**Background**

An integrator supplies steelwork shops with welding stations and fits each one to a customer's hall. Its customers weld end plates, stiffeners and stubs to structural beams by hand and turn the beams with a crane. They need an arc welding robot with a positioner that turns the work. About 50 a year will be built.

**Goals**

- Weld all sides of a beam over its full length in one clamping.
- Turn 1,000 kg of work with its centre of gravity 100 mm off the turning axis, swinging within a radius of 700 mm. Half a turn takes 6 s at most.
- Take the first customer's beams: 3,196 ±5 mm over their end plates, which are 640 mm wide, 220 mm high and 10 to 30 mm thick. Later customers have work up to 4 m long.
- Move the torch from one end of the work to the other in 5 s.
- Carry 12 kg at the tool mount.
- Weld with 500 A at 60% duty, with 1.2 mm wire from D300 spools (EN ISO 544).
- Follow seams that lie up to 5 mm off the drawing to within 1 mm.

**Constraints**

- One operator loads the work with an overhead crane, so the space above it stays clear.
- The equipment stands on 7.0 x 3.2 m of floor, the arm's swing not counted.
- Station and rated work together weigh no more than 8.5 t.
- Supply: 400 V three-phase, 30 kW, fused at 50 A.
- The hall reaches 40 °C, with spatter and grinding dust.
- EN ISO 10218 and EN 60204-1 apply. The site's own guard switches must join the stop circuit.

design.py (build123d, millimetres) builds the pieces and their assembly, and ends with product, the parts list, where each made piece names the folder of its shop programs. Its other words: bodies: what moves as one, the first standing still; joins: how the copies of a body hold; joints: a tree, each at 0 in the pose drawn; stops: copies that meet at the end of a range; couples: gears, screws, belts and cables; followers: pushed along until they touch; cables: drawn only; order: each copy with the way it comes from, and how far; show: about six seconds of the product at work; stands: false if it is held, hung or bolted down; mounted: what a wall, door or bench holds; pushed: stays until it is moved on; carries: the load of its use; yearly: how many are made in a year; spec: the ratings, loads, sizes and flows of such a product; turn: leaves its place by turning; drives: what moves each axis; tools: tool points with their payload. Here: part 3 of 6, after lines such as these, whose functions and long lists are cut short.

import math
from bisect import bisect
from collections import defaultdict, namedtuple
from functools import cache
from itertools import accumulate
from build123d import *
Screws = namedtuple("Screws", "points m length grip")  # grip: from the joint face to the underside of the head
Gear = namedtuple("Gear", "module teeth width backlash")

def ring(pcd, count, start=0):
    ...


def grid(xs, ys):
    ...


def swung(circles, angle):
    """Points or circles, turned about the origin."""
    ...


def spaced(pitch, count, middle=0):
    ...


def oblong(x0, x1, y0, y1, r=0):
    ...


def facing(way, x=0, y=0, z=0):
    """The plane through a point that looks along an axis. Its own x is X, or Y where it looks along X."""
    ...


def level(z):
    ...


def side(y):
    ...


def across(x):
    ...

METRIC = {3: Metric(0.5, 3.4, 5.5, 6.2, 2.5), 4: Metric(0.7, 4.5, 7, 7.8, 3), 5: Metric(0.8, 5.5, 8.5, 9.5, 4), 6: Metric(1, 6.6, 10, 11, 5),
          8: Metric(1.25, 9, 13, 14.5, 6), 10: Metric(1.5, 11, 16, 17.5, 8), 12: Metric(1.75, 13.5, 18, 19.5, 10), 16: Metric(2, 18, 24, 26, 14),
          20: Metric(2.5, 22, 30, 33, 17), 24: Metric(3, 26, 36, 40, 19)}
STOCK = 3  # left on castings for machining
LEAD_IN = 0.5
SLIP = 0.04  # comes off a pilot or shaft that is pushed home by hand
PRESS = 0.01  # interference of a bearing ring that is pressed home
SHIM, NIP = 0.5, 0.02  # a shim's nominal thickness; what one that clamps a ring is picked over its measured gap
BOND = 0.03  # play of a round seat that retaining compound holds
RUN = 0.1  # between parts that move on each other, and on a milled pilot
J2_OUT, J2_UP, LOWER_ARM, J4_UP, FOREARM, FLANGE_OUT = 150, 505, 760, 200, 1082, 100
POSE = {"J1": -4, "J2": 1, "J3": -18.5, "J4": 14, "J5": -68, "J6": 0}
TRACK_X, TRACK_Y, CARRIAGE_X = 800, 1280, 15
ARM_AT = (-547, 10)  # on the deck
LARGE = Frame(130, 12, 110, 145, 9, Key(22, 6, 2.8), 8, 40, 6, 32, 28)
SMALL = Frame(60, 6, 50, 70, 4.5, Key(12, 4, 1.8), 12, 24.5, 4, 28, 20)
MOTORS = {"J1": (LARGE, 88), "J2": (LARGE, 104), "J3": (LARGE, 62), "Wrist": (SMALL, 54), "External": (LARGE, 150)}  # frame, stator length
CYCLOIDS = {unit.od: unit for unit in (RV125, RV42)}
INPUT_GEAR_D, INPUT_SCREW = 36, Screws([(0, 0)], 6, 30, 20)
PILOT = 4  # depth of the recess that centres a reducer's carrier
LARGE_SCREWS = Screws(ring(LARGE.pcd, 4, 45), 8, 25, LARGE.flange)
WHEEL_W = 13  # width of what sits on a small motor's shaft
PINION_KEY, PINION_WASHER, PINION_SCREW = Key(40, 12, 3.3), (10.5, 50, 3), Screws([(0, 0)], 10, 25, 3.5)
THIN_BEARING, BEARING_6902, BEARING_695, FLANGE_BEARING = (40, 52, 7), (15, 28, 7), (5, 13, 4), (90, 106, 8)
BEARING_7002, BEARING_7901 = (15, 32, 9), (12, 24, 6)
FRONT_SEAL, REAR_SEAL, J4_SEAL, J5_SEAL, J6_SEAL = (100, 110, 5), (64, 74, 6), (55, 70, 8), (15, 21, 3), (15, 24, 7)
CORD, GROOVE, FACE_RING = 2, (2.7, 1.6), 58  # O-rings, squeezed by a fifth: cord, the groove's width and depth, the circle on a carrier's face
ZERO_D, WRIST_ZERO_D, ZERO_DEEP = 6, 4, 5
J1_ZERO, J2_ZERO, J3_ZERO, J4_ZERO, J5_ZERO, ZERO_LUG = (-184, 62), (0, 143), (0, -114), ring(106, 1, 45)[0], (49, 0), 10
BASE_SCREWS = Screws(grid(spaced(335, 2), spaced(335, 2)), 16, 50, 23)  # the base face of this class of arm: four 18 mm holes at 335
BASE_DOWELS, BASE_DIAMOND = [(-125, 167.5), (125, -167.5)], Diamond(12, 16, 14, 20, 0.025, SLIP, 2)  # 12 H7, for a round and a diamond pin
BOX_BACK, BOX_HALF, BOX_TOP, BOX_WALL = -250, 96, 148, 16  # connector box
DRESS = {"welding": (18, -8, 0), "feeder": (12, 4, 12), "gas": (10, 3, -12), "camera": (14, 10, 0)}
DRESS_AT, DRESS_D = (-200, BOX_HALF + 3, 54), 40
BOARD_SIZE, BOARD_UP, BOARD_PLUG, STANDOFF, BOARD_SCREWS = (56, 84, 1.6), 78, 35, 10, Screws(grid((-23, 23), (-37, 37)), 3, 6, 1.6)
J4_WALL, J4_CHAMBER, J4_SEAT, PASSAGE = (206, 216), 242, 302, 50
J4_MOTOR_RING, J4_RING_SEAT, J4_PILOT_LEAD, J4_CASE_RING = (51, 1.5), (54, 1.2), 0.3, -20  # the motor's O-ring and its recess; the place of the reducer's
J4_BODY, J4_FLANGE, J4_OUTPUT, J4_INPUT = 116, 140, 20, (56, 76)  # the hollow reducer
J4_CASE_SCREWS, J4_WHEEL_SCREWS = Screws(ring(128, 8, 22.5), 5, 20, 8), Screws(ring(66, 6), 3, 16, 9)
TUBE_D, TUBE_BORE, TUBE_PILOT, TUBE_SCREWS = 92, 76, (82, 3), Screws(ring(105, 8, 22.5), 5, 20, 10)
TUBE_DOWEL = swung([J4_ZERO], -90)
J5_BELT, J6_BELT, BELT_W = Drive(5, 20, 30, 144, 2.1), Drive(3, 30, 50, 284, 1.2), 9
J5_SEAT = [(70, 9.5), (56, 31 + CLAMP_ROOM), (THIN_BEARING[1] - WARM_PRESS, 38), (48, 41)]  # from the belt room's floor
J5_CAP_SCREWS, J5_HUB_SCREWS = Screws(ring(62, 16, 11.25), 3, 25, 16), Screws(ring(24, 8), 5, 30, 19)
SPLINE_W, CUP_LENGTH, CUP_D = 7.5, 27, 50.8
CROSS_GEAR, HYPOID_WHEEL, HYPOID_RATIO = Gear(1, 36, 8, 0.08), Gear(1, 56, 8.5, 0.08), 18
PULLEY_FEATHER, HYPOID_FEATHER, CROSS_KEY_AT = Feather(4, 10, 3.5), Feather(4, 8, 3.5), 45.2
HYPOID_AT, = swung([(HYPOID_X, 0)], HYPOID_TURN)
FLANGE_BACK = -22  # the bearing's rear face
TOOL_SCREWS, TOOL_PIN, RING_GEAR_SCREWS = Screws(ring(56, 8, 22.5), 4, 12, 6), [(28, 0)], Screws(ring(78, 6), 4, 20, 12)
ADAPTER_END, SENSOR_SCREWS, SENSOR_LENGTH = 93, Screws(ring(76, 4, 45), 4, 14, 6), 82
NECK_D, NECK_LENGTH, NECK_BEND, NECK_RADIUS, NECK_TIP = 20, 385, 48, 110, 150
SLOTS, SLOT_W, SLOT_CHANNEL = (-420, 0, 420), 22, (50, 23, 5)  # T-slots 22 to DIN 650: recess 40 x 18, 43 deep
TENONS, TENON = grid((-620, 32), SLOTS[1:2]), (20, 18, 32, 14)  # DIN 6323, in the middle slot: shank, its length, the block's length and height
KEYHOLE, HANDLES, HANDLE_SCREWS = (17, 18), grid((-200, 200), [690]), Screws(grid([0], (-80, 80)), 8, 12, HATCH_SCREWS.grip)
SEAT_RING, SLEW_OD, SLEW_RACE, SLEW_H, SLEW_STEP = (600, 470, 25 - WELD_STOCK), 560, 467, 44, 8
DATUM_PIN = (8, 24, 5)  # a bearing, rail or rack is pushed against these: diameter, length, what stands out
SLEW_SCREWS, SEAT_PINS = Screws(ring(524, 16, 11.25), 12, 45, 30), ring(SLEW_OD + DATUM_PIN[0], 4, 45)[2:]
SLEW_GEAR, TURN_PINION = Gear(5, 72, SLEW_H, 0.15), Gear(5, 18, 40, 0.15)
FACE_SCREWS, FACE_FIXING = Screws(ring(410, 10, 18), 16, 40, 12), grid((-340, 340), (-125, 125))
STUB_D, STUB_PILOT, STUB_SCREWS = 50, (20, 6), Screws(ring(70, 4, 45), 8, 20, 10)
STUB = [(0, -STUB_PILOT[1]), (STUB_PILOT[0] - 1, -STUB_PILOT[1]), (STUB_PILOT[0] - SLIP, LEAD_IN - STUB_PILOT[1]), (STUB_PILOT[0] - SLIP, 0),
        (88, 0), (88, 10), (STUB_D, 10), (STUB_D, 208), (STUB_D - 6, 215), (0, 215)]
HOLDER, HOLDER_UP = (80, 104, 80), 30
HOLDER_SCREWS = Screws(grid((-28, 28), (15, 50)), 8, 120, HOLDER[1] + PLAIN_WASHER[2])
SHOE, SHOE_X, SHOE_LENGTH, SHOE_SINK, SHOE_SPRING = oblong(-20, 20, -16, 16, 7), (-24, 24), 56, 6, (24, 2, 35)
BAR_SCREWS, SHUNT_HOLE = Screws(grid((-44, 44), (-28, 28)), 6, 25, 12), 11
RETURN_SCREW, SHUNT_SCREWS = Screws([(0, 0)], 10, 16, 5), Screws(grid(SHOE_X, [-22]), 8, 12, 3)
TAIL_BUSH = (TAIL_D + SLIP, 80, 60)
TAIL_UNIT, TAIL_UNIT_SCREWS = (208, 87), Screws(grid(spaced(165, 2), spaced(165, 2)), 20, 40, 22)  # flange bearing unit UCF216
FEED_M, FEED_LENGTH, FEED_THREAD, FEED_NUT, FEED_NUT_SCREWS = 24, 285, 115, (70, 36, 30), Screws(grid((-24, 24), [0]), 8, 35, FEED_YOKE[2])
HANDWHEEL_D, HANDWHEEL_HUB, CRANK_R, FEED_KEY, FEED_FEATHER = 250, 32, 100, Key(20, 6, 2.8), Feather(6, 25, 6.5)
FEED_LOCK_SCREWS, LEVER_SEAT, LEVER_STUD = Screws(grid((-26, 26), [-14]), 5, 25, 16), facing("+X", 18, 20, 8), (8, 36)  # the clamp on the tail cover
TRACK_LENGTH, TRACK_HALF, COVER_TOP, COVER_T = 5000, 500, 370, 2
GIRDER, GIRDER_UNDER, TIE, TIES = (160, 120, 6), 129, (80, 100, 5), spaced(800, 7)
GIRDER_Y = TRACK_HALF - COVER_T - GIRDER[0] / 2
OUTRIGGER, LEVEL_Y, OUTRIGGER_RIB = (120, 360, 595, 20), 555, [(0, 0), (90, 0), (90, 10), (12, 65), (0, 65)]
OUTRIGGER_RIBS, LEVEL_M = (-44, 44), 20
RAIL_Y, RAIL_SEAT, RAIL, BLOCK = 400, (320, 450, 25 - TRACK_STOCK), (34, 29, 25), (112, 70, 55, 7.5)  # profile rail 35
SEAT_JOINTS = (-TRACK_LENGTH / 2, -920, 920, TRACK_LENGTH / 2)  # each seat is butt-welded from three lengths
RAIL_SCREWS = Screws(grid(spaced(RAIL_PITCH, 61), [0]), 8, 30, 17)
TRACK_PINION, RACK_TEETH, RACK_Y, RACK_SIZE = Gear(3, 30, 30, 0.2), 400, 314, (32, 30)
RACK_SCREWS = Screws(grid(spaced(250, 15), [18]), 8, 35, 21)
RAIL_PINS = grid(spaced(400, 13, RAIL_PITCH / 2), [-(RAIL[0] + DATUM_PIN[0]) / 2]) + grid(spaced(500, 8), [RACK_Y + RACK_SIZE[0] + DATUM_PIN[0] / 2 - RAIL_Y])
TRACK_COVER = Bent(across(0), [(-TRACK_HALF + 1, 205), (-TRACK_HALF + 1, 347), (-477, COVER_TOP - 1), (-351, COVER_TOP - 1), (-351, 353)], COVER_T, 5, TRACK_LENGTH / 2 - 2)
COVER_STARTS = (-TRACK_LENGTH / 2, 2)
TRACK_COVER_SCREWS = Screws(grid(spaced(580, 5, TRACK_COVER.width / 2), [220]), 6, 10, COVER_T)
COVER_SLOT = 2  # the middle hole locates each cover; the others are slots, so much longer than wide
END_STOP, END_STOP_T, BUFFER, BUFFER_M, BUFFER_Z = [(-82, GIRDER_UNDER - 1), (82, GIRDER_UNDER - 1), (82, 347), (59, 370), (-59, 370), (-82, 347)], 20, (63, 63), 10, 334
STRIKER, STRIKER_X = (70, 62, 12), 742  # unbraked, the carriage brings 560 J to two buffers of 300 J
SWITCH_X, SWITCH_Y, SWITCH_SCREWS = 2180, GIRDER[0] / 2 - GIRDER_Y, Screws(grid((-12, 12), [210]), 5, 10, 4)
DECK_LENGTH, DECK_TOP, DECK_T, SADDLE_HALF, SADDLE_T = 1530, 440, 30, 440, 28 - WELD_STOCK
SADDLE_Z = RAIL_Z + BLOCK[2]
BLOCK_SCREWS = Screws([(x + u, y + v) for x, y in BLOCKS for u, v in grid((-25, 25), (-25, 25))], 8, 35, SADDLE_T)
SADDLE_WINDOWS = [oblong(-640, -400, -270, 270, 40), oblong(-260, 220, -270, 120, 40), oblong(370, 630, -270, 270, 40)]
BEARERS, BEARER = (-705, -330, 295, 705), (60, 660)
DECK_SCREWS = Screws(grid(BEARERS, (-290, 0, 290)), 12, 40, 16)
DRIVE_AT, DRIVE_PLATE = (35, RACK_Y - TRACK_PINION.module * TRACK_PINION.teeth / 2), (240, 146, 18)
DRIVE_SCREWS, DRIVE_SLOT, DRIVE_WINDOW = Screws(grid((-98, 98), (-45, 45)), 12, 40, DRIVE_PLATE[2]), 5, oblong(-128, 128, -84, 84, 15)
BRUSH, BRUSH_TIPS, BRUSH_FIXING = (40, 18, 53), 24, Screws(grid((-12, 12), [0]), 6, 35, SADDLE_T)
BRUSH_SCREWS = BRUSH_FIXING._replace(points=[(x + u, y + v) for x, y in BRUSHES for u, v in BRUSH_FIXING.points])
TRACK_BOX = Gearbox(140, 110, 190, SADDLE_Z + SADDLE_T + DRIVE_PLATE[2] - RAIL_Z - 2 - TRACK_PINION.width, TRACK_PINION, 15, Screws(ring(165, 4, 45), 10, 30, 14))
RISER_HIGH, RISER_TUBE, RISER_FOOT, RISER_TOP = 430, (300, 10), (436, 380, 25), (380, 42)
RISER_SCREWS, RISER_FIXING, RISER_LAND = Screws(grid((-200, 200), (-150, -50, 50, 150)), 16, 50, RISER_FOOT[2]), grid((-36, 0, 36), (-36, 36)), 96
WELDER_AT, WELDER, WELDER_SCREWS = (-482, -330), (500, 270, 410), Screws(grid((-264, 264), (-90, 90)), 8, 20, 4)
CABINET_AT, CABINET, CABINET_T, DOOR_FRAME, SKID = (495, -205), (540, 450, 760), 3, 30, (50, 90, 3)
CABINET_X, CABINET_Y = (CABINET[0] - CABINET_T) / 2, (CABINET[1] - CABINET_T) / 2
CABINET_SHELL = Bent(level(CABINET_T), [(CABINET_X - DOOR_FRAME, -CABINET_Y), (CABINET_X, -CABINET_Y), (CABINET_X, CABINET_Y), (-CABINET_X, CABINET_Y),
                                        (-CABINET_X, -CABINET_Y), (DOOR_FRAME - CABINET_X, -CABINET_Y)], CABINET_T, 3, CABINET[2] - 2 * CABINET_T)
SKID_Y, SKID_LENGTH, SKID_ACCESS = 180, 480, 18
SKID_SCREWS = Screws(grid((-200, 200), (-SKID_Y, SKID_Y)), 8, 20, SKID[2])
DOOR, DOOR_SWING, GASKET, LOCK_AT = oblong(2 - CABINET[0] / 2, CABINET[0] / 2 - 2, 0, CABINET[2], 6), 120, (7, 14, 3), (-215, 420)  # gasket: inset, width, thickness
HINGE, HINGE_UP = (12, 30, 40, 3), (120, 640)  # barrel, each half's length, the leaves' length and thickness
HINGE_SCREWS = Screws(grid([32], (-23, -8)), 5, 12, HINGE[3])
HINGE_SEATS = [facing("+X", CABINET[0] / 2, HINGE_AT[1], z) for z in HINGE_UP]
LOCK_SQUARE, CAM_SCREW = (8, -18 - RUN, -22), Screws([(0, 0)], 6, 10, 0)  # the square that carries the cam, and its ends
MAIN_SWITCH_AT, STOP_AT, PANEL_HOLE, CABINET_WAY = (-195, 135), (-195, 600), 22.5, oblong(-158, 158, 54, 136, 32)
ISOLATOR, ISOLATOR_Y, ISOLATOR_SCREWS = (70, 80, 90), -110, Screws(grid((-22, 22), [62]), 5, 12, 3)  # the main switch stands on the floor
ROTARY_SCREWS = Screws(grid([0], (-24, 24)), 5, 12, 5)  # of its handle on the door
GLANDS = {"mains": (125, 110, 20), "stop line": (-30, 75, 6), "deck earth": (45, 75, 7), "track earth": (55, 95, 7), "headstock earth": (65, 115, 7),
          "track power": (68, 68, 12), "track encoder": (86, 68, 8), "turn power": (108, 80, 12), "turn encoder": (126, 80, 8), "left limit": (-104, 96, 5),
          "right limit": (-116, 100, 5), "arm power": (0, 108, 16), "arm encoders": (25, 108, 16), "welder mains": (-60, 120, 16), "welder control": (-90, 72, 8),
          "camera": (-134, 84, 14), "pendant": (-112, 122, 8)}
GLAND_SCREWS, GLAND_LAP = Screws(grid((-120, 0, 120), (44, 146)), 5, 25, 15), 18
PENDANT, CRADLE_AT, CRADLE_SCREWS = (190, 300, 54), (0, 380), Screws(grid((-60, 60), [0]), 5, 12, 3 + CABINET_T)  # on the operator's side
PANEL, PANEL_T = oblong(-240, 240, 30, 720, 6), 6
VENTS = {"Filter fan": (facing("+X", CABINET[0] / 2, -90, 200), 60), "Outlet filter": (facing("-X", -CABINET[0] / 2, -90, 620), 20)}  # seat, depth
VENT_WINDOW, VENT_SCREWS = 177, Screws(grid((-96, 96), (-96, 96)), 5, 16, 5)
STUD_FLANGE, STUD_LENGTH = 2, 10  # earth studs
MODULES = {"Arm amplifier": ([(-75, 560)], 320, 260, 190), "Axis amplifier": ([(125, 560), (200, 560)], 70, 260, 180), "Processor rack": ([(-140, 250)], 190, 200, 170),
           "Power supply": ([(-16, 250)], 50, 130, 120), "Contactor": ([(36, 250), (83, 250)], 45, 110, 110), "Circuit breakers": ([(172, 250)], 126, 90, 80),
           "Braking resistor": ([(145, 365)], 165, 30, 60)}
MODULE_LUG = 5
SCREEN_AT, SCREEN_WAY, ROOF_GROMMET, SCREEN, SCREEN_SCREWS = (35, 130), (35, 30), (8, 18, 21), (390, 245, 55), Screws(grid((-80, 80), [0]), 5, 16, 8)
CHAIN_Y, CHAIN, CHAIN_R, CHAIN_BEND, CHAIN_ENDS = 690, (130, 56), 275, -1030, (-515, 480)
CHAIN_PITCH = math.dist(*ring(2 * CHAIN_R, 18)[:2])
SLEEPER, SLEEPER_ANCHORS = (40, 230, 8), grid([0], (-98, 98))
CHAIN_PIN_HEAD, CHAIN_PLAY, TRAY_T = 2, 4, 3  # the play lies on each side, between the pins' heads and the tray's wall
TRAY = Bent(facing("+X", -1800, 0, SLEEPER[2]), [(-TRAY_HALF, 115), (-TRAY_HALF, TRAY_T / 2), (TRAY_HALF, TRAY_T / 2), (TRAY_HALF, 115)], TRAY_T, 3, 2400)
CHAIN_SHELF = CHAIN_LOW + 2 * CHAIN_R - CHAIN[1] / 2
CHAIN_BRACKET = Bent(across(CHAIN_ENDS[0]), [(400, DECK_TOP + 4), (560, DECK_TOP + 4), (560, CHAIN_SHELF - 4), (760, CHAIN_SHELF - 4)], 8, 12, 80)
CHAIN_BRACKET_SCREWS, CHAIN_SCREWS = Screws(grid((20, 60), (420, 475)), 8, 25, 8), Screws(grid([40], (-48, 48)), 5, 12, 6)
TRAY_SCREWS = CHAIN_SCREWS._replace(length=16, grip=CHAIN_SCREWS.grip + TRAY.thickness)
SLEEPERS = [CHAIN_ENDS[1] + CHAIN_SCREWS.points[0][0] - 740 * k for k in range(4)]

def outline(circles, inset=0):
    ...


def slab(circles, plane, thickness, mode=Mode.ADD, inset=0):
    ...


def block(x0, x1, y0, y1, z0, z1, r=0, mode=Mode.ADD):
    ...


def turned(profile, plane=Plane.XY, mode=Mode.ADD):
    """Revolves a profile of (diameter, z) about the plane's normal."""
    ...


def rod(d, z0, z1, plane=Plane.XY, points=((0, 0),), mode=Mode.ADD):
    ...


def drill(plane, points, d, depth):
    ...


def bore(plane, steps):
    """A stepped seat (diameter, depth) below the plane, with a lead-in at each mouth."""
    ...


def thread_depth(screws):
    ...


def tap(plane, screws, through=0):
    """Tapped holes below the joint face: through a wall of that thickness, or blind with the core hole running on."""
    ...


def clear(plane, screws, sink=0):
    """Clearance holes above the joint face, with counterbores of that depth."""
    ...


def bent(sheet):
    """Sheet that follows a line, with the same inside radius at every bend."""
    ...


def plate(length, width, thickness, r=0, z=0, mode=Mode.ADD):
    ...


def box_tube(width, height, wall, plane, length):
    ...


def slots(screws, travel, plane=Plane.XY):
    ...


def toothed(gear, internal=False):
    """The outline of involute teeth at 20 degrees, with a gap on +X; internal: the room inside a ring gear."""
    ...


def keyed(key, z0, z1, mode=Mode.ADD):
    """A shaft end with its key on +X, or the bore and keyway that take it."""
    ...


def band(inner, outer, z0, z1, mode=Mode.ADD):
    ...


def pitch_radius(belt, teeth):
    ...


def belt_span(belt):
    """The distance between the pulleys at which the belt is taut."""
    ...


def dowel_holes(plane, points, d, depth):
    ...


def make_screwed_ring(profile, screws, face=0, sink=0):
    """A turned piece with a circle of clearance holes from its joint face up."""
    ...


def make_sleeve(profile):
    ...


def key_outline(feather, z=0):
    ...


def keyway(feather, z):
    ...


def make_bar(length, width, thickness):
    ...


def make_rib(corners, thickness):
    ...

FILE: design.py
def make_return_stub():
    return make_screwed_ring(STUB, STUB_SCREWS)


def make_pickup_shoe():
    with BuildPart() as shoe:
        slab(SHOE, level(0), SHOE_LENGTH, inset=RUN)
        rod(STUB_D, -STUB_D, STUB_D, across(0), [(0, SHOE_SINK - STUB_D / 2)], Mode.SUBTRACT)
    return shoe.part


SHOE_UP = STUB_D / 2 - SHOE_SINK
BAR_TOP = HOLDER_UP + HOLDER[2] + BAR_SCREWS.grip


def make_pickup_holder():
    wide, deep, high = HOLDER
    with BuildPart() as holder:
        plate(deep, wide, high)
        for x in SHOE_X:
            slab(SHOE, facing("+Z", x), high, Mode.SUBTRACT)
        tap(level(high), BAR_SCREWS)
        clear(across(-deep / 2), HOLDER_SCREWS)
    return holder.part


def make_return_bar():
    """It closes the holder over the springs, and joins the shoes' braids to the return lead."""
    t = BAR_SCREWS.grip
    with BuildPart() as bar:
        plate(HOLDER[1], HOLDER[0], t)
        clear(level(0), BAR_SCREWS)
        drill(level(t), grid(SHOE_X, [0]), SHUNT_HOLE, t)
        for screws in (RETURN_SCREW, SHUNT_SCREWS):
            tap(level(t), screws, t)
    return bar.part


def make_pickup_spring():
    outer, wire, fitted = SHOE_SPRING
    with BuildPart() as spring:
        band(outer - 2 * wire, outer, 0, fitted)  # the room that its coils take
    return spring.part


# ---------------------------------------------------------------- Track and carriage

def make_track_girder():
    wide, high, wall = GIRDER
    middle = GIRDER_UNDER + high / 2
    with BuildPart() as girder:
        box_tube(*GIRDER, facing("+X", -TRACK_LENGTH / 2, 0, middle), TRACK_LENGTH)
        for x in COVER_STARTS:
            tap(facing("-Y", x, -wide / 2), TRACK_COVER_SCREWS, wall)
        for way in (-1, 1):
            tap(facing("-Y", way * SWITCH_X, wide / 2 - wall), SWITCH_SCREWS, wall)
    return girder.part


def make_track_tie():
    length = 2 * GIRDER_Y - GIRDER[0]
    with BuildPart() as tie:
        box_tube(*TIE, side(length / 2), length)
    return tie.part


def make_rail_seat(k):
    """One of the three lengths, drilled for rail and rack so that it serves both sides."""
    inner, outer, t = RAIL_SEAT
    with BuildPart() as seat:
        block(*SEAT_JOINTS[k:k + 2], inner - RAIL_Y, outer - RAIL_Y, -t, 0)
        tap(level(0), RAIL_SCREWS, t)
        tap(facing("+Z", y=RACK_Y - RAIL_Y), RACK_SCREWS, t)
        drill(level(0), RAIL_PINS, DATUM_PIN[0], t)
    return seat.part


def make_outrigger():
    wide, inner, outer, t = OUTRIGGER
    with BuildPart() as foot:
        block(-wide / 2, wide / 2, inner - LEVEL_Y, outer - LEVEL_Y, -t, 0, 10)
        drill(level(0), [(0, 0)], LEVEL_M, t)
    return foot.part


def make_outrigger_rib():
    return make_rib(OUTRIGGER_RIB, 12)


def make_end_stop():
    with BuildPart() as stop:
        slab(END_STOP, level(0), END_STOP_T)
        drill(level(END_STOP_T), [(0, BUFFER_Z)], BUFFER_M, END_STOP_T)
    return stop.part


def make_track_cover():
    seat, points = side(COVER_T - TRACK_HALF), TRACK_COVER_SCREWS.points
    with BuildPart() as cover:
        bent(TRACK_COVER)
        clear(seat, TRACK_COVER_SCREWS._replace(points=points[2:3]))
        slots(TRACK_COVER_SCREWS._replace(points=points[:2] + points[3:]), (COVER_SLOT, 0), seat)
    return cover.part


def make_chain_tray():
    with BuildPart() as tray:
        bent(TRAY)
        clear(facing("+Z", CHAIN_ENDS[1], 0, SLEEPER[2]), TRAY_SCREWS)
    return tray.part


def make_tray_sleeper():
    with BuildPart() as sleeper:
        plate(*SLEEPER)
        tap(facing("+Z", CHAIN_ENDS[1] - SLEEPERS[0], 0, SLEEPER[2]), TRAY_SCREWS, SLEEPER[2])
        drill(level(SLEEPER[2]), SLEEPER_ANCHORS, METRIC[8].hole, SLEEPER[2])
    return sleeper.part


def make_chain_bracket():
    with BuildPart() as bracket:
        bent(CHAIN_BRACKET)
        clear(facing("+Z", CHAIN_ENDS[0], 0, DECK_TOP), CHAIN_BRACKET_SCREWS)
        tap(facing("+Z", CHAIN_ENDS[0], CHAIN_Y, CHAIN_SHELF), CHAIN_SCREWS, CHAIN_BRACKET.thickness)
    return bracket.part


def make_saddle():
    with BuildPart() as saddle:
        plate(DECK_LENGTH, 2 * SADDLE_HALF, SADDLE_T)
        for window in SADDLE_WINDOWS:
            slab(window, level(0), SADDLE_T, Mode.SUBTRACT)
        with GridLocations(DECK_LENGTH, 2 * GIRDER_Y, 2, 2):
            Box(DECK_LENGTH - 2 * (STRIKER_X - STRIKER[2]), STRIKER[0] + 16, 2 * SADDLE_T, mode=Mode.SUBTRACT)  # notches for the strikers
        drill(level(SADDLE_T), [DRIVE_AT], TRACK_BOX.pilot + 10, SADDLE_T)
        clear(level(0), BLOCK_SCREWS)
        clear(level(0), BRUSH_SCREWS)
        tap(facing("+Z", *DRIVE_AT, SADDLE_T), DRIVE_SCREWS, SADDLE_T)
    return saddle.part


def make_striker():
    return make_bar(*STRIKER)


def make_deck_bearer():
    high = DECK_TOP - DECK_T - SADDLE_Z - SADDLE_T
    with BuildPart() as bearer:
        plate(*BEARER, high)
        tap(facing("+Z", -BEARERS[0], 0, high), DECK_SCREWS._replace(points=DECK_SCREWS.points[:3]))
    return bearer.part


def make_deck():
    with BuildPart() as deck:
        plate(DECK_LENGTH, 2 * TRACK_HALF, DECK_T, 10)
        slab(DRIVE_WINDOW, facing("+Z", *DRIVE_AT), DECK_T, Mode.SUBTRACT)
        clear(level(0), DECK_SCREWS, DECK_T)
        drill(level(DECK_T), BLOCK_SCREWS.points, METRIC[BLOCK_SCREWS.m].sink, DECK_T)  # the rail blocks' screws are reached through these
        for at, screws in ((ARM_AT, RISER_SCREWS), (WELDER_AT, WELDER_SCREWS), (CABINET_AT, SKID_SCREWS), ((CHAIN_ENDS[0], 0), CHAIN_BRACKET_SCREWS)):
            tap(facing("+Z", *at, DECK_T), screws, DECK_T)
    return deck.part


def make_drive_plate():
    with BuildPart() as slide:
        plate(*DRIVE_PLATE)
        bore(level(DRIVE_PLATE[2]), [(TRACK_BOX.pilot, DRIVE_PLATE[2] + 1)])
        tap(level(DRIVE_PLATE[2]), TRACK_BOX.screws, DRIVE_PLATE[2])
        slots(DRIVE_SCREWS, (0, DRIVE_SLOT))  # it slides to set the pinion's mesh
    return slide.part


def make_riser_foot():
    with BuildPart() as foot:
        plate(*RISER_FOOT, 15)
        clear(level(0), RISER_SCREWS)
    return foot.part


def make_riser_tube():
    with BuildPart() as tube:
        box_tube(RISER_TUBE[0], *RISER_TUBE, level(0), RISER_HIGH - RISER_FOOT[2] - RISER_TOP[1])
    return tube.part


def make_riser_top():
    square, t = RISER_TOP
    with BuildPart() as top:
        plate(square, square, t, 15)
        tap(level(t), BASE_SCREWS, t)
        dowel_holes(level(t), BASE_DOWELS[:1], 12, 20)
        dowel_holes(level(t), BASE_DOWELS[1:], BASE_DIAMOND.shank, BASE_DIAMOND.deep)
        plate(RISER_LAND, RISER_LAND, STOCK, z=t)
        drill(level(t + STOCK), RISER_FIXING, METRIC[6].hole, t + STOCK)  # holds it while it is faced, and vents the tube
    return top.part


def make_cabinet_shell():
    with BuildPart() as shell:
        bent(CABINET_SHELL)
        clear(facing("+Y", CRADLE_AT[0], CABINET[1] / 2 - CABINET_T, CRADLE_AT[1]), CRADLE_SCREWS)
        for seat in HINGE_SEATS:
            clear(seat.offset(-CABINET_T), HINGE_SCREWS)
        for seat, _ in VENTS.values():
            slab(oblong(*spaced(VENT_WINDOW, 2) * 2, 4), seat, -CABINET_T, Mode.SUBTRACT)
            clear(seat.offset(-CABINET_T), VENT_SCREWS)
    return shell.part


def make_mounting_panel():
    with BuildPart() as panel:
        slab(PANEL, level(0), -PANEL_T)
        for name in MODULES:
            tap(level(0), module_screws(name), PANEL_T)
        tap(facing("+Z", *CRADLE_AT), CRADLE_SCREWS, PANEL_T)
    return panel.part


def module_screws(name):
    places, _, high, _ = MODULES[name]
    return Screws([(x, z + way * (high / 2 + 10)) for x, z in places for way in (-1, 1)], 5, 10, MODULE_LUG)


def make_cabinet_floor():
    with BuildPart() as floor:
        plate(*CABINET[:2], CABINET_T, 6)
        slab(CABINET_WAY, level(0), CABINET_T, Mode.SUBTRACT)
        drill(level(CABINET_T), SKID_SCREWS.points, SKID_ACCESS, CABINET_T)
        clear(level(0), GLAND_SCREWS)
        clear(facing("+Z", MAIN_SWITCH_AT[0], ISOLATOR_Y), ISOLATOR_SCREWS)
    return floor.part


def make_cabinet_roof():
    with BuildPart() as roof:
        plate(*CABINET[:2], CABINET_T, 6)
        clear(facing("+Z", *SCREEN_AT), SCREEN_SCREWS)
        drill(level(CABINET_T), [SCREEN_WAY], ROOF_GROMMET[1], CABINET_T)
    return roof.part


def make_cabinet_door():
    with BuildPart() as door:
        slab(DOOR, level(0), CABINET_T)
        drill(level(CABINET_T), [MAIN_SWITCH_AT, STOP_AT, LOCK_AT], PANEL_HOLE, CABINET_T)
        clear(facing("+Z", *MAIN_SWITCH_AT), ROTARY_SCREWS)
    return door.part


def make_door_sill():
    return make_bar(2 * (CABINET_X - DOOR_FRAME) - 0.4, DOOR_FRAME, CABINET_T)


def make_cabinet_skid():
    with BuildPart() as skid:
        box_tube(*SKID, facing("+X", -SKID_LENGTH / 2, 0, SKID[1] / 2), SKID_LENGTH)
        clear(facing("+Z", y=SKID_Y), SKID_SCREWS)
        drill(facing("+Z", 0, SKID_Y, SKID[1]), SKID_SCREWS.points, SKID_ACCESS, SKID[2])
    return skid.part


# ---------------------------------------------------------------- Bought: fasteners, bearings and seals

def hex_socket(across_flats, top, depth):
    slab(ring(across_flats / math.cos(math.pi / 6), 6), level(top), -depth, Mode.SUBTRACT)


@cache
def make_screw(m, length, button=False):
    """ISO 4762, or with a button head ISO 7380."""
    size, high = METRIC[m], 0.55 * m if button else m
    head = [(1.8 * m, 0), (1.8 * m, 0.1 * m), (1.45 * m, 0.38 * m), (0.85 * m, high)] if button else [(size.head, 0), (size.head, 0.9 * m), (size.head - 0.2 * m, m)]
    with BuildPart() as screw:
        turned([(0, -length), (m - 1, -length), (m, 0.5 - length), (m, 0), *head, (0, high)])
        hex_socket(0.62 * m if button else size.key, high, 0.55 * high)
    return screw.part


def make_set_screw(m, length):
    """ISO 4026; its top is z = 0."""
    with BuildPart() as screw:
        turned([(0, -length), (m - 1.2, -length), (m, 0.6 - length), (m, 0), (0, 0)])
        hex_socket(m / 2, 0, 0.39 * length)
    return screw.part


def collar_screw(collar):
    return facing("+Y", 0, collar.bore / 2 + collar.screw, collar.width / 2)


def make_collar(collar):
    with BuildPart() as ring_:
        band(collar.bore + SLIP, collar.outer, 0, collar.width)
        drill(collar_screw(collar), [(0, 0)], collar.m, collar.screw + 2)
    return ring_.part


def make_dowel(d, length):
    with BuildPart() as pin:
        rod(d, 0, length)
        chamfer(pin.edges().filter_by(GeomType.CIRCLE), 0.5)
    return pin.part


def make_diamond_pin(size):
    """The p6 shank is pressed into a blind H7 hole, where the mating piece traps its shoulder. The head bears only on two lands, which look along Y."""
    d, high, seat, deep, interference, play, land = size
    shank, head = seat + interference, d - play
    relief = [(land / 2, d / 2), (d / 3, 0), (land / 2, -d / 2), (d, -d / 2), (d, d / 2)]
    with BuildPart() as pin:
        turned([(0, -deep), (seat - LEAD_IN, -deep), (shank, LEAD_IN / 2 - deep), (shank, -RUN), (head, -RUN), (head, high - LEAD_IN), (head - 2 * LEAD_IN, high), (0, high)])
        for angle in (0, 180):
            slab(swung(relief, angle), level(-RUN), high + RUN, Mode.SUBTRACT)
    return pin.part


def make_washer(bore_d, outer, thickness):
    with BuildPart() as washer:
        band(bore_d, outer, 0, thickness)
    return washer.part


def make_key(feather):
    with BuildPart() as key:
        slab(key_outline(feather), across(feather.floor), feather.width)
    return key.part


def make_grease_plug():
    with BuildPart() as plug:
        turned([(0, -8), (10, -8), (10, 0), (14, 0), (14, 3), (0, 3)])
        hex_socket(5, 3, 5)
    return plug.part


def make_grease_nipple():
    with BuildPart() as nipple:
        turned([(0, -8), (10, -8), (10, 6), (5, 8), (5, 12), (6.5, 14), (4, 17), (0, 17)])
        slab(ring(19.6, 6), level(0), 6)
    return nipple.part


def make_grease_fitting():
    with BuildPart() as fitting:
        rod(8, -5, 14)
        slab(ring(12.7, 6), level(0), 9)
        rod(4, -5, 14, mode=Mode.SUBTRACT)
    return fitting.part


def make_standoff():
    with BuildPart() as post:
        slab(ring(6.35, 6), level(0), STANDOFF)
        rod(3, -4, 0)
        drill(level(STANDOFF), [(0, 0)], 3, 7)
    return post.part


def make_lug(lug):
    """A crimped cable lug; the lead leaves along +x."""
    with BuildPart() as eye:
        slab([(0, 0, lug.palm / 2), (lug.palm, 0, lug.barrel / 3)], level(0), lug.thickness)
        rod(lug.barrel, 0.75 * lug.palm, lug.length, across(0), [(0, lug_end(lug)[2])])
        rod(lug.hole, 0, lug.thickness, mode=Mode.SUBTRACT)
    return eye.part


def lug_end(lug):
    return lug.length, 0, lug.barrel / 2 + 0.2


def make_earth_stud():
    with BuildPart() as stud:
        rod(12, 0, STUD_FLANGE)
        rod(6, 0, STUD_FLANGE + STUD_LENGTH)
    return stud.part


def make_earth_nut():
    with BuildPart() as nut:
        slab(ring(11.5, 6), level(0), 6)
        rod(14, 0, 1.2)
        rod(6, 0, 6, mode=Mode.SUBTRACT)
    return nut.part


def make_nut(m, corners, high):
    with BuildPart() as nut:
        slab(ring(corners, 6), level(0), high)
        rod(m, 0, high, mode=Mode.SUBTRACT)
    return nut.part


def make_t_nut():
    with BuildPart() as nut:
        plate(35, 35, 14, z=-14)
        plate(35, SLOT_W - 0.4, 14)
        rod(20, -14, 14, mode=Mode.SUBTRACT)
    return nut.part


def make_tenon():
    shank, up, length, down = TENON
    with BuildPart() as tenon:
        turned([(0, 0), (shank - BOND, 0), (shank - BOND, up - 1), (shank - 1, up), (0, up)])
        plate(length, SLOT_W - SLIP, down, z=-down)
        chamfer(tenon.faces().sort_by(Axis.Z)[0].edges(), 1)
    return tenon.part


def make_bow_handle():
    (_, low), (_, high) = HANDLE_SCREWS.points
    with BuildPart() as handle:
        with BuildLine() as bow:
            FilletPolyline((0, low, 0), (0, low, 48), (0, high, 48), (0, high, 0), radius=24)
        with BuildSketch(facing("+Z", y=low)):
            Circle(9)
        sweep(path=bow.wire())
        drill(facing("-Z"), HANDLE_SCREWS.points, HANDLE_SCREWS.m, thread_depth(HANDLE_SCREWS))
    return handle.part


def make_handwheel():
    d, hub = HANDWHEEL_D, HANDWHEEL_HUB
    with BuildPart() as wheel:
        turned([(0, 0), (46, 0), (48, hub - 10), (d - 70, hub - 4), (d - 24, hub - 4), (d - 24, hub + 12), (d - 76, hub + 12), (d - 90, hub + 2), (48, hub - 3), (44, hub), (0, hub)])
        with Locations((0, 0, hub + 4)):
            Torus(d / 2 - 12, 12)
        turned([(0, 0), (14, 0), (14, 12), (20, 14), (26, 66), (22, 88), (0, 90)], facing("+Z", 0, CRANK_R, hub + 12))  # crank handle
        keyed(FEED_KEY, 0, hub, Mode.SUBTRACT)
    return wheel.part


def make_feed_lock():
    """A slit block round the feed screw; the lever draws its two jaws together."""
    t, half, (m, _) = FEED_LOCK_SCREWS.grip, LEVER_SEAT.origin.X, LEVER_STUD
    with BuildPart() as lock:
        block(-34, 34, -22, -6, 0, t, 4)
        block(-half, half, -22, 30, 0, t, 2)
        rod(FEED_M + SLIP, 0, t, mode=Mode.SUBTRACT)
        block(-1, 1, 0, 30, 0, t, mode=Mode.SUBTRACT)
        drill(LEVER_SEAT, [(0, 0)], METRIC[m].hole, half)
        drill(LEVER_SEAT, [(0, 0)], m, 2 * half)
        clear(level(0), FEED_LOCK_SCREWS)
    return lock.part


def make_lock_lever():
    m, length = LEVER_STUD
    with BuildPart() as lever:
        turned([(0, -length), (m, -length), (m, 0), (13, 0), (13, 6), (15, 6), (14, 24), (12, 26), (0, 26)])
        slab([(0, 18, 5), (59, 34, 4)], side(5), 10)
    return lever.part


def tail_insert(play=0):
    """The insert's outside; its ball seat is drawn as a double cone"""
    return [(120 + play, 8), (132 + play, 30), (120 + play, 52)]


def make_tail_bearing():
    """The housing; its flange seats on z = 0."""
    square, high = TAIL_UNIT
    with BuildPart() as unit:
        plate(square, square, TAIL_UNIT_SCREWS.grip, 21)
        turned([(0, 0), (176, 0), (172, 52), (160, 58), (0, 58)])
        turned([(0, 0), (140, 0), (140, 8), *tail_insert(RUN), (140, 52), (140, high), (0, high)], mode=Mode.SUBTRACT)
        rod(23, 0, high, points=TAIL_UNIT_SCREWS.points, mode=Mode.SUBTRACT)
    return unit.part


def make_tail_insert():
    return make_sleeve([(TAIL_BUSH[1], 8), *tail_insert(), (98, 52), (98, TAIL_UNIT[1]), (TAIL_BUSH[1], TAIL_UNIT[1])])


def make_levelling_foot():
    with BuildPart() as foot:
        turned([(0, 0), (80, 0), (80, 6), (34, 22), (LEVEL_M, 26), (LEVEL_M, 135), (0, 135)])
        slab(ring(27.7, 6), level(26), 9)
        slab([(0, 0, 38), (85, 0, 18)], level(0), 6)
        drill(level(6), [(85, 0)], METRIC[12].hole, 6)  # for a floor anchor
    return foot.part


def make_buffer(size):
    d, high, m, length = size
    with BuildPart() as buffer:
        turned([(0, -length), (m, -length), (m, 0), (d, 0), (d, high - 3), (d - 6, high), (0, high)])
    return buffer.part


def make_grommet(size, wall):
    inner, hole, outer = size
    with BuildPart() as grommet:
        band(inner, outer, -3, wall + 3)
        band(hole, outer, 0, wall, Mode.SUBTRACT)
    return grommet.part


def make_dress_bush():
    with BuildPart() as bush:
        turned([(0, -BOX_WALL - 3), (DRESS_D, -BOX_WALL - 3), (DRESS_D, 0), (DRESS_D + 8, 0), (DRESS_D + 6, 4), (0, 4)])
        for d, *at in DRESS.values():
            drill(level(4), [at], d, 2 * BOX_WALL)
    return bush.part


def make_gland_plate():
    """A split frame with its inserts."""
    with BuildPart() as frame:
        slab(CABINET_WAY, level(0), GLAND_SCREWS.grip, inset=-GLAND_LAP)
        for x, y, d in GLANDS.values():
            drill(level(GLAND_SCREWS.grip), [(x, y)], d, GLAND_SCREWS.grip)
        clear(level(0), GLAND_SCREWS)
    return frame.part


def make_door_gasket():
    inset, wide, thick = GASKET
    half = CABINET[0] / 2
    with BuildPart() as gasket:
        for edge, mode in ((inset, Mode.ADD), (inset + wide, Mode.SUBTRACT)):
            block(edge - half, half - edge, edge, CABINET[2] - edge, -thick, 0, 4, mode)
    return gasket.part


def make_hinge_pin():
    """The lower half, with the post that stops the door."""
    d, high, leaf, t = HINGE
    stop = Plane(Rot(0, 0, DOOR_SWING))
    with BuildPart() as half:
        turned([(0, -high), (d, -high), (d, 0), (d / 2 - RUN, 0), (d / 2 - RUN, high - 7), (d / 2 - 2, high - 6), (0, high - 6)])
        block(-d / 2, t - d / 2, 1, leaf, -high, -1)
        clear(across(-d / 2), HINGE_SCREWS)
        slab(oblong(-d - 3, 0, -t, d / 2 - t), stop.offset(-high), high - 1)
        slab(oblong(-d - 3, -d / 2 - 1, -t, d / 2 - t), stop.offset(-1), high / 2)
    return half.part


def make_hinge_socket():
    d, high, leaf, t = HINGE
    with BuildPart() as half:
        rod(d, 0, high)
        block(-leaf, -1, d / 2 - t, d / 2, 1, high)
        rod(d / 2, 0, high - 5, mode=Mode.SUBTRACT)
    return half.part


def make_lock_case():
    """The door's face is z = 0."""
    with BuildPart() as case:
        turned([(12, -18), (22, -18), (22, 0), (28, 0), (26, 4), (12, 4)])
    return case.part


def make_lock_knob():
    square, near, far = LOCK_SQUARE
    with BuildPart() as knob:
        turned([(0, near), (12 - RUN, near), (12 - RUN, 4), (22, 4), (22, 9), (0, 9)])
        plate(44, 8, 16, 3, 8)
        plate(square, square, near - far - RUN, 1, far + RUN)
        drill(facing("-Z", z=far), CAM_SCREW.points, CAM_SCREW.m, thread_depth(CAM_SCREW))
    return knob.part


def make_lock_cam():
    """Its nose is ramped, and lies behind the door frame."""
    frame, (square, near, far) = -2 * CABINET_T - GASKET[2], LOCK_SQUARE
    with BuildPart() as cam:
        block(-38, 10, -9, 9, far, near, 2)
        slab([(-7, -19), (7, -19), (7, frame - 2), (2, frame), (-2, frame), (-7, frame - 2)], across(-37), 11)
        plate(square + RUN, square + RUN, near - far, 1, far, Mode.SUBTRACT)
    return cam.part


@cache
def make_bearing_ring(size, outer):
    """The rolling elements are drawn as a ridge on the outer ring"""
    bore_d, outside, width = size
    race, back = bore_d + 0.38 * (outside - bore_d) + RUN * outer, outside if outer else bore_d
    return make_sleeve([(back, 0), (race, 0), (race, 0.35 * width), (race - 0.3 * width, width / 2), (race, 0.65 * width), (race, width), (back, width)])


def make_o_ring(d, z, cord=CORD):
    with BuildPart() as seal:
        with Locations((0, 0, z)):
            Torus(d / 2, cord / 2)
    return seal.part


def make_spigot_ring(d, z):
    return make_o_ring(d - 2 * GROOVE[1] + CORD, z)


def make_face_ring(z):
    return make_o_ring(FACE_RING, z - GROOVE[1] + CORD / 2)


def spigot_groove(d, z):
    band(d - 2 * GROOVE[1], d, z - GROOVE[0] / 2, z + GROOVE[0] / 2, Mode.SUBTRACT)


def make_lip_seal(shaft, outside, width):
    step = (outside - shaft) / 4
    with BuildPart() as seal:
        turned([(shaft + step, 0), (outside, 0), (outside, width), (outside - step, width), (outside - step, 0.3 * width), (shaft + 2 * step, 0.3 * width),
                (shaft + 1.5 * step, 0.9 * width), (shaft, 0.75 * width), (shaft, 0.6 * width)])
    return seal.part


# ---------------------------------------------------------------- Bought: servo motors; the flange's face is z = 0, the shaft points up

def motor_section(frame):
    """A square with its corners cut back for the flange screws."""
    half, flat = frame.square / 2, 0.2 * frame.square
    return [(half, -flat), (half, flat), (flat, half), (-flat, half), (-half, flat), (-half, -flat), (-flat, -half), (flat, -half)]


def motor_plug(name, signal=False):
    """Where the power lead (phases and brake) or the encoder lead enters its keyed plug."""
    frame, length = MOTORS[name]
    tail = -length - frame.brake - frame.encoder
    if frame is SMALL:
        return (0, 12 if signal else -12, tail - 6)
    return (frame.square / 2 + (4 if signal else 24), 0, tail + frame.encoder / 2 if signal else 18 - length)

@cache
def make_stator(name):
    frame, length = MOTORS[name]
    with BuildPart() as stator:
        plate(frame.square, frame.square, frame.flange, 0.16 * frame.square, -frame.flange)
        slab(motor_section(frame), level(0), -length)
        rod(frame.pilot - SLIP, 0, frame.flange / 2)
        drill(level(0), ring(frame.pcd, 4, 45), frame.hole, frame.flange)
        rod(0.55 * frame.square + 1, 10 - length, -frame.flange - 4, mode=Mode.SUBTRACT)
        rod(frame.key.shaft + 4 + RUN, -length, frame.flange, mode=Mode.SUBTRACT)
        if frame is LARGE:
            rod(30, -26, 0, facing("+X", *motor_plug(name)))
        if name in POSE:
            spigot_groove(frame.pilot, frame.flange / 4)
    return stator.part


@cache
def make_rotor(name):
    frame, length = MOTORS[name]
    brake, encoder = -length - frame.brake / 2, -length - frame.brake - frame.encoder / 3
    with BuildPart() as rotor:
        keyed(frame.key, frame.shoulder, frame.tip)
        rod(frame.key.shaft + 4, encoder, frame.shoulder)
        rod(0.55 * frame.square, 11 - length, -frame.flange - 5)  # magnets
        rod(0.6 * frame.square, brake, brake + 4)  # brake disc
        rod(0.4 * frame.square, encoder - 1.5, encoder)  # code disc
        drill(level(frame.tip), [(0, 0)], frame.end_screw, 2.5 * frame.end_screw)
    return rotor.part


@cache
def make_brake(name):
    frame, length = MOTORS[name]
    with BuildPart() as brake:
        slab(motor_section(frame), level(-length), -frame.brake)
        chamfer(brake.edges().filter_by(Plane.XY), 1)
        drill(level(-length - frame.brake / 2 + 4.3), [(0, 0)], 0.6 * frame.square + 2, 4.6)
        drill(level(-length), [(0, 0)], frame.key.shaft + 6, frame.brake)
    return brake.part


@cache
def make_encoder(name):
    frame, length = MOTORS[name]
    top, d = -length - frame.brake, (0.74 if frame is LARGE else 0.9) * frame.square
    with BuildPart() as encoder:
        turned([(0, top), (d, top), (d, top - frame.encoder + 4), (d - 8, top - frame.encoder), (0, top - frame.encoder)])
        drill(level(top), [(0, 0)], 0.4 * frame.square + 4, frame.encoder / 2)
        if frame is LARGE:
            rod(20, -26, 0, facing("+X", *motor_plug(name, True)))
        else:
            for signal in (False, True):
                slab(oblong(-8, 8, -6, 6, 2), facing("+Z", *motor_plug(name, signal)), 7)
    return encoder.part


# ---------------------------------------------------------------- Bought: reducers, belts and guides

def cycloid_races(unit):
    return (2 - unit.depth, unit.face - 30)


@cache
def make_cycloid_case(od):
    """The case's flange seats on z = 0; the carrier's face looks up."""
    unit = CYCLOIDS[od]
    with BuildPart() as case:
        band(unit.carrier + 10, unit.spigot - SLIP, -unit.depth, unit.face - 6)
        band(unit.carrier + 10, unit.od, 0, unit.flange)
        band(unit.carrier + RUN, unit.carrier + 10, cycloid_races(unit)[0] + 12, cycloid_races(unit)[1])  # pin ring
        spigot_groove(unit.spigot, -unit.depth / 4)
        clear(level(0), unit.case_screws)
    return case.part


@cache
def make_cycloid_carrier(od):
    unit = CYCLOIDS[od]
    with BuildPart() as carrier:
        band(INPUT_GEAR_D + 1, unit.carrier - SLIP, -unit.depth, unit.face)
        for z in cycloid_races(unit):
            band(unit.carrier - 14 - RUN, unit.carrier, z - RUN / 2, z + 12 + RUN / 2, Mode.SUBTRACT)
        band(FACE_RING - GROOVE[0], FACE_RING + GROOVE[0], unit.face - GROOVE[1], unit.face, Mode.SUBTRACT)
        drill(level(unit.face), unit.output_screws.points, unit.output_screws.m, thread_depth(unit.output_screws))
    return carrier.part


@cache
def make_cycloid_bearing(od):
    with BuildPart() as bearing:
        band(CYCLOIDS[od].carrier - 14, CYCLOIDS[od].carrier + 10, 0, 12)
    return bearing.part


@cache
def make_input_gear(od):
    """In the motor's coordinates: a keyed sleeve that ends in the first stage's pinion."""
    unit = CYCLOIDS[od]
    end = unit.motor + unit.face - 8
    with BuildPart() as gear:
        rod(INPUT_GEAR_D, LARGE.shoulder + 0.5, end - 14)
        extrude(level(end - 14) * toothed(Gear(1.5, 22, 14, 0.1)), 14)
        keyed(LARGE.key, LARGE.shoulder, LARGE.tip, Mode.SUBTRACT)
        clear(level(LARGE.tip), INPUT_SCREW, end)
    return gear.part


J4_WHEEL_Z = J4_WALL[0] + SMALL.shoulder + WHEEL_W - J4_SEAT


def make_j4_case():
    with BuildPart() as case:
        band(J4_INPUT[1] + RUN, J4_BODY - SLIP, -58, -46)
        band(100, J4_BODY - SLIP, -46, 0)
        band(100, J4_FLANGE, 0, J4_CASE_SCREWS.grip)
        turned([(100, -12), (108, -8), (100, -4)], mode=Mode.SUBTRACT)  # crossed roller race
        spigot_groove(J4_BODY, J4_CASE_RING)
        clear(level(0), J4_CASE_SCREWS)
        drill(level(J4_CASE_SCREWS.grip), [J4_ZERO], WRIST_ZERO_D, ZERO_DEEP)
    return case.part


def make_j4_output():
    with BuildPart() as output:
        band(PASSAGE, J4_BODY, J4_CASE_SCREWS.grip + 0.5, J4_OUTPUT)
        band(PASSAGE, 100 - RUN, -18, J4_OUTPUT)
        turned([(100 - RUN, -12), (108 - RUN, -8), (100 - RUN, -4)])
        band(96, 99, -44, -18)  # flexspline
        end = J4_WALL[0] - J4_SEAT - 2  # of the tube that keeps the cables off the input shaft; the seal runs on it
        turned([(PASSAGE, end), (J4_SEAL[0] - 2, end), (J4_SEAL[0], end + 2), (J4_SEAL[0], -18), (PASSAGE, -18)])
        drill(level(J4_OUTPUT), [(0, 0)], TUBE_PILOT[0], PILOT)
        drill(level(J4_OUTPUT), TUBE_SCREWS.points, TUBE_SCREWS.m, 11.5)
        drill(level(J4_OUTPUT), [J4_ZERO, *TUBE_DOWEL], WRIST_ZERO_D, 11.5)
    return output.part


def make_j4_input():
    with BuildPart() as shaft:
        band(*J4_INPUT, J4_WHEEL_Z, -22)
        band(J4_INPUT[0], 95.5, -43, -31)  # wave generator
        band(J4_INPUT[0], J4_INPUT[0] + 2 - SLIP, J4_WHEEL_Z - 4, J4_WHEEL_Z)
        drill(facing("-Z", z=J4_WHEEL_Z), J4_WHEEL_SCREWS.points, 3, thread_depth(J4_WHEEL_SCREWS))
    return shaft.part


def make_circular_spline():
    with BuildPart() as spline:
        band(CUP_D + RUN, J5_SEAT[0][0] - SLIP, 0, SPLINE_W)
        clear(level(0), J5_CAP_SCREWS)
    return spline.part


def make_flexspline():
    floor = SPLINE_W - CUP_LENGTH
    with BuildPart() as cup:
        turned([(16, floor), (32, floor), (32, floor + 1.5), (CUP_D, floor + 1.5), (CUP_D, SPLINE_W - 0.5), (CUP_D - 2, SPLINE_W - 0.5),
                (CUP_D - 2, floor + 2.5), (34, floor + 2.5), (33, floor + 3), (16, floor + 3)])
        clear(level(floor), J5_HUB_SCREWS)
    return cup.part


J5_PULLEY_Z = J5_SEAT[0][1] + SMALL.shoulder
J5_KEY_AT = J5_PULLEY_Z + 6
J5_PILOT_Z = SPLINE_W - CUP_LENGTH - 1.5


def make_wave_generator():
    end = J5_PULLEY_Z + WHEEL_W - 0.5
    with BuildPart() as generator:
        turned([(0, -1), (CUP_D - 2 - RUN, -1), (CUP_D - 2 - RUN, 6.5), (18, 6.5), (18, SPLINE_W + 3), (15 + PRESS, SPLINE_W + 3), (15 + PRESS, J5_PULLEY_Z), (0, J5_PULLEY_Z)])
        rod(SMALL.key.shaft - SLIP, J5_PULLEY_Z, end)
        pilot, shoulder = BEARING_695[0] - PRESS, J5_PILOT_Z + BEARING_695[2]
        turned([(0, J5_PILOT_Z), (pilot - 0.6, J5_PILOT_Z), (pilot, J5_PILOT_Z + 0.3), (pilot, shoulder + SHIM), (7.5, shoulder + SHIM), (12, -1), (0, -1)])
        keyway(PULLEY_FEATHER, J5_KEY_AT)
        drill(level(end), [(0, 0)], 4, 10)
    return generator.part


HYPOID_END, HYPOID_HEAD = 9, 14.8
HYPOID_SHOULDER, HYPOID_KEY_AT = HYPOID_END - HYPOID_WHEEL.width, HYPOID_END - HYPOID_WHEEL.width / 2


def make_hypoid_pinion():
    """z = 0 is the floor of the gear room; the front bearing goes on over the teeth."""
    # The hypoid pair's teeth are left off
    front, rear, end = BEARING_7002[0] + PRESS, BEARING_7901[0] + PRESS, HYPOID_END + SHIM + BEARING_7901[2]
    with BuildPart() as pinion:
        turned([(0, -26), (12, -26), (HYPOID_HEAD, -15), (HYPOID_HEAD, -10.5), (front, -10), (front, -SHIM), (19, -SHIM), (19, HYPOID_SHOULDER),
                (rear, HYPOID_SHOULDER), (rear, end - 0.5), (rear - 1, end), (0, end)])
        keyway(HYPOID_FEATHER, HYPOID_KEY_AT)
    return pinion.part


def make_hypoid_ring():
    """z = 0 is the face that is screwed to the flange."""
    face = HYPOID_AT[0] + HYPOID_HEAD / 2 + 2 * RUN - FLANGE_OUT - FLANGE_BACK + SHIM
    with BuildPart() as wheel:
        turned([(64 + SLIP, 0), (95, 0), (95, -10), (87, -10), (87, face), (64 + SLIP, face)])
        drill(level(0), RING_GEAR_SCREWS.points, 4, thread_depth(RING_GEAR_SCREWS))
    return wheel.part


def make_ring_gear_shim():
    return make_screwed_ring([(64 + RUN, 0), (95, 0), (95, SHIM), (64 + RUN, SHIM)], RING_GEAR_SCREWS)


def make_pulley(belt, teeth):
    """Only the small pulley has flanges: the belt is looped over that, and slid sideways onto the large one."""
    outside = 2 * pitch_radius(belt, teeth) - 0.23 * belt.pitch
    with BuildPart() as pulley:
        with BuildSketch(level(1)):
            Circle(outside / 2)
            with PolarLocations(outside / 2, teeth):
                Rectangle(2 * belt.depth, 0.62 * belt.pitch, mode=Mode.SUBTRACT)
        extrude(amount=WHEEL_W - 1)
        rod(18, 0, 1)
        if teeth == belt.small:
            for z in (1, WHEEL_W - 1):
                rod(outside + 5, z, z + 1)
        keyed(SMALL.key, 0, WHEEL_W, Mode.SUBTRACT)
    return pulley.part


def on_belt(belt, s, out=0):
    """The point s along the belt, clockwise from the top of the large pulley, and out from its pitch line."""
    large, small, span = pitch_radius(belt, belt.large), pitch_radius(belt, belt.small), belt_span(belt)
    a = math.asin((large - small) / span)
    run, wrap = span * math.cos(a), small * (math.pi - 2 * a)
    if s < run:
        return (large + out) * math.sin(a) + s * math.cos(a), (large + out) * math.cos(a) - s * math.sin(a)
    if s < run + wrap:
        turn = math.pi / 2 - a - (s - run) / small
        return span + (small + out) * math.cos(turn), (small + out) * math.sin(turn)
    if (s := s - run - wrap) < run:
        return span + (small + out) * math.sin(a) - s * math.cos(a), -(small + out) * math.cos(a) - s * math.sin(a)
    turn = a - math.pi / 2 - (s - run) / large
    return (large + out) * math.cos(turn), (large + out) * math.sin(turn)


def pulley_turns(belt):
    """How far the large and the small pulley are turned, so that their grooves take the belt's teeth."""
    (x0, y0), (x1, y1) = (on_belt(belt, (k + 0.5) * belt.pitch) for k in (belt.teeth - 3, math.ceil(belt_span(belt) / belt.pitch) + 2))
    return math.degrees(math.atan2(y0, x0)), math.degrees(math.atan2(y1, x1 - belt_span(belt)))


def make_belt(belt):
    land = -0.115 * belt.pitch
    tooth = [(-0.28, land), (-0.18, land - 0.9 * belt.depth), (0.18, land - 0.9 * belt.depth), (0.28, land)]
    inside = [on_belt(belt, (k + 0.5 + u) * belt.pitch, out) for k in range(belt.teeth) for u, out in tooth]
    back = outline([(0, 0, pitch_radius(belt, belt.large)), (belt_span(belt), 0, pitch_radius(belt, belt.small))], 2 * land)
    with BuildPart() as loop:
        extrude(Face(back.outer_wire(), [Wire.make_polygon(inside)]), BELT_W, dir=(0, 0, 1))
    return loop.part


def make_gearbox_case(box):
    """The flange seats on z = 0; the output points up and the motor sits below."""
    d = box.square - 8
    with BuildPart() as case:
        plate(box.square, box.square, box.screws.grip, 10, -box.screws.grip)
        turned([(0, 12), (box.pilot - SLIP, 12), (box.pilot - SLIP, 0), (d, 0), (d, 70 - box.length), (116, 55 - box.length), (116, -box.length), (0, -box.length)])
        slab(oblong(-65, 65, -65, 65, 20), level(-box.length).rotated((0, 0, 45)), 20)
        clear(facing("-Z"), box.screws)
        turned([(0, 12), (55 + RUN, 12), (55 + RUN, -40), (d - 24, -40), (d - 24, 75 - box.length), (45 + RUN, 75 - box.length), (45 + RUN, 7 - box.length),
                (LARGE.pilot, 7 - box.length), (LARGE.pilot, -box.length), (0, -box.length)], mode=Mode.SUBTRACT)
        rod(60 + RUN, 40 - RUN, 55 + RUN, gearbox_motor(box), mode=Mode.SUBTRACT)
        rod(8, 0, 20, gearbox_motor(box), LARGE_SCREWS.points, Mode.SUBTRACT)
    return case.part


def gearbox_motor(box):
    return level(-box.length).rotated((0, 0, 45))


def gearbox_tip(box):
    return box.shoulder + box.pinion.width - 0.5


def make_gearbox_output(box):
    with BuildPart() as output:
        rod(box.square - 33, 76 - box.length, -40 - RUN)  # carrier
        rod(55, -41, box.shoulder)
        keyed(PINION_KEY, box.shoulder, gearbox_tip(box))
        drill(level(gearbox_tip(box)), [(0, 0)], PINION_SCREW.m, 26)
        rod(25, 76 - box.length, 121 - box.length, mode=Mode.SUBTRACT)
    return output.part


def make_gearbox_input():
    """In the motor's coordinates: the keyed coupling and the sun shaft."""
    with BuildPart() as shaft:
        rod(45, LARGE.shoulder, 75)
        rod(60, 40, 55)  # bearing
        rod(24, 75, 120)
        keyed(LARGE.key, LARGE.shoulder, LARGE.tip + 1, Mode.SUBTRACT)
    return shaft.part


def slew_race(d):
    middle = (SLEW_H + SLEW_STEP) / 2
    return [(d, middle - 10), (d + 20, middle), (d, middle + 10)]


def make_slew_outer():
    with BuildPart() as outer:
        band(SLEW_RACE + RUN, SLEW_OD, 0, SLEW_H)
        turned(slew_race(SLEW_RACE + RUN), mode=Mode.SUBTRACT)
        clear(level(0), SLEW_SCREWS, SLEW_H)
    return outer.part


def make_slew_inner():
    with BuildPart() as inner:
        rod(SLEW_RACE, SLEW_STEP, SLEW_STEP + SLEW_H)
        turned(slew_race(SLEW_RACE))
        extrude(level(SLEW_STEP) * toothed(SLEW_GEAR, True), SLEW_H, mode=Mode.SUBTRACT)
        drill(level(SLEW_STEP + SLEW_H), FACE_SCREWS.points, FACE_SCREWS.m, thread_depth(FACE_SCREWS))
    return inner.part


def rail_section(play=0):
    half, high, waist = RAIL[0] / 2 + play, RAIL[1] + play, RAIL[2] / 2 + play
    right = [(half, 0), (half, 9), (waist, 13), (waist, 17), (half, 21), (half, high)]
    return right + [(-y, z) for y, z in reversed(right)]


def make_rail():
    with BuildPart() as rail:
        slab(rail_section(), across(30 - TRACK_LENGTH / 2), TRACK_LENGTH - 60)
        clear(level(0), RAIL_SCREWS, RAIL[1])
    return rail.part


BLOCK_HOLES = Screws(grid((-25, 25), (-25, 25)), *BLOCK_SCREWS[1:])


def make_rail_block():
    length, wide, high, gap = BLOCK
    with BuildPart() as runner:
        plate(length, wide - 2, high - gap - 2, z=gap)  # end caps with wipers
        plate(80, wide, high - gap, z=gap)
        slab(rail_section(RUN / 2), across(-length), 2 * length, Mode.SUBTRACT)
        drill(level(high), BLOCK_HOLES.points, 8, 12)
    return runner.part


def make_rack():
    """The pitch line lies on y = 0 and the teeth point to -y."""
    m, (deep, high) = TRACK_PINION.module, RACK_SIZE
    pitch, lean = math.pi * m, math.tan(math.radians(20))
    first = (CARRIAGE_X + DRIVE_AT[0] - TRACK_X) % pitch - pitch * RACK_TEETH / 2
    tooth = [(way * (pitch / 4 + y * lean), y) for way, y in ((-1, 1.25 * m), (-1, -m), (1, -m), (1, 1.25 * m))]
    teeth = [(first + k * pitch + x, y) for k in range(RACK_TEETH) for x, y in tooth]
    with BuildPart() as rack:
        extrude(Face(Wire.make_polygon(teeth + [(teeth[-1][0], deep), (teeth[0][0], deep)])), high, dir=(0, 0, 1))
        clear(level(0), RACK_SCREWS, high)
    return rack.part


def make_rack_brush():
    """The saddle's underside is z = 0; the bristles point to +y."""
    long, wide, high = BRUSH
    with BuildPart() as brush:
        plate(long, wide, high, z=-high)
        block(3 - long / 2, long / 2 - 3, wide / 2, BRUSH_TIPS, -high, RACK_SIZE[1] - BLOCK[2])
        drill(level(0), BRUSH_FIXING.points, BRUSH_FIXING.m, thread_depth(BRUSH_FIXING))
    return brush.part


def make_drag_chain_loop():
    """The links in the bend, about its centre, and the two that have come down into the tray."""
    wide, high = CHAIN
    pins = ring(2 * CHAIN_R, 18, 90)[:10] + [(k * CHAIN_PITCH, -CHAIN_R) for k in (1, 2)]
    with BuildPart() as chain:
        for k, (a, b) in enumerate(zip(pins, pins[1:])):
            link = Plane(((a[0] + b[0]) / 2, 0, (a[1] + b[1]) / 2), (b[0] - a[0], 0, b[1] - a[1]), (0, -1, 0))
            half, inset = math.dist(a, b) / 2, 2 * (k % 2)
            for way in (-1, 1):
                slab([(-half, 0, high / 2), (half, 0, high / 2)], link.offset(way * (wide / 2 - inset)), -way * 7, inset=inset / 2)
                slab(oblong(-12, 12, way * (high / 2 - 5) - 2, way * (high / 2 - 5) + 2), link.offset(4 - wide / 2), wide - 8)
        for way in (-1, 1):
            rod(18, way * (wide / 2 - 1), way * (wide / 2 + CHAIN_PIN_HEAD), side(0), pins)  # pin heads
    return chain.part


def make_drag_chain_end():
    """An end bracket, about its pin."""
    wide, high = CHAIN
    with BuildPart() as end:
        for way in (-1, 1):
            rod(high, way * (wide / 2 - 7), way * wide / 2, side(0))
        block(-10, 60, 1 - wide / 2, wide / 2 - 1, -high / 2, CHAIN_SCREWS.grip - high / 2)
        clear(level(-high / 2), CHAIN_SCREWS)
    return end.part


# ---------------------------------------------------------------- Bought: welding and control equipment

def make_shock_sensor():
    with BuildPart() as sensor:
        turned([(34, -6), (68 - SLIP, -6), (68 - SLIP, 0), (84, 0), (84, 6), (66, 6), (66, 45), (58, 52), (50, SENSOR_LENGTH - 6), (42, SENSOR_LENGTH),
                (NECK_D, SENSOR_LENGTH), (NECK_D, SENSOR_LENGTH - 25), (8, SENSOR_LENGTH - 25), (8, 20), (34, 20)])
        clear(level(0), SENSOR_SCREWS)
    return sensor.part
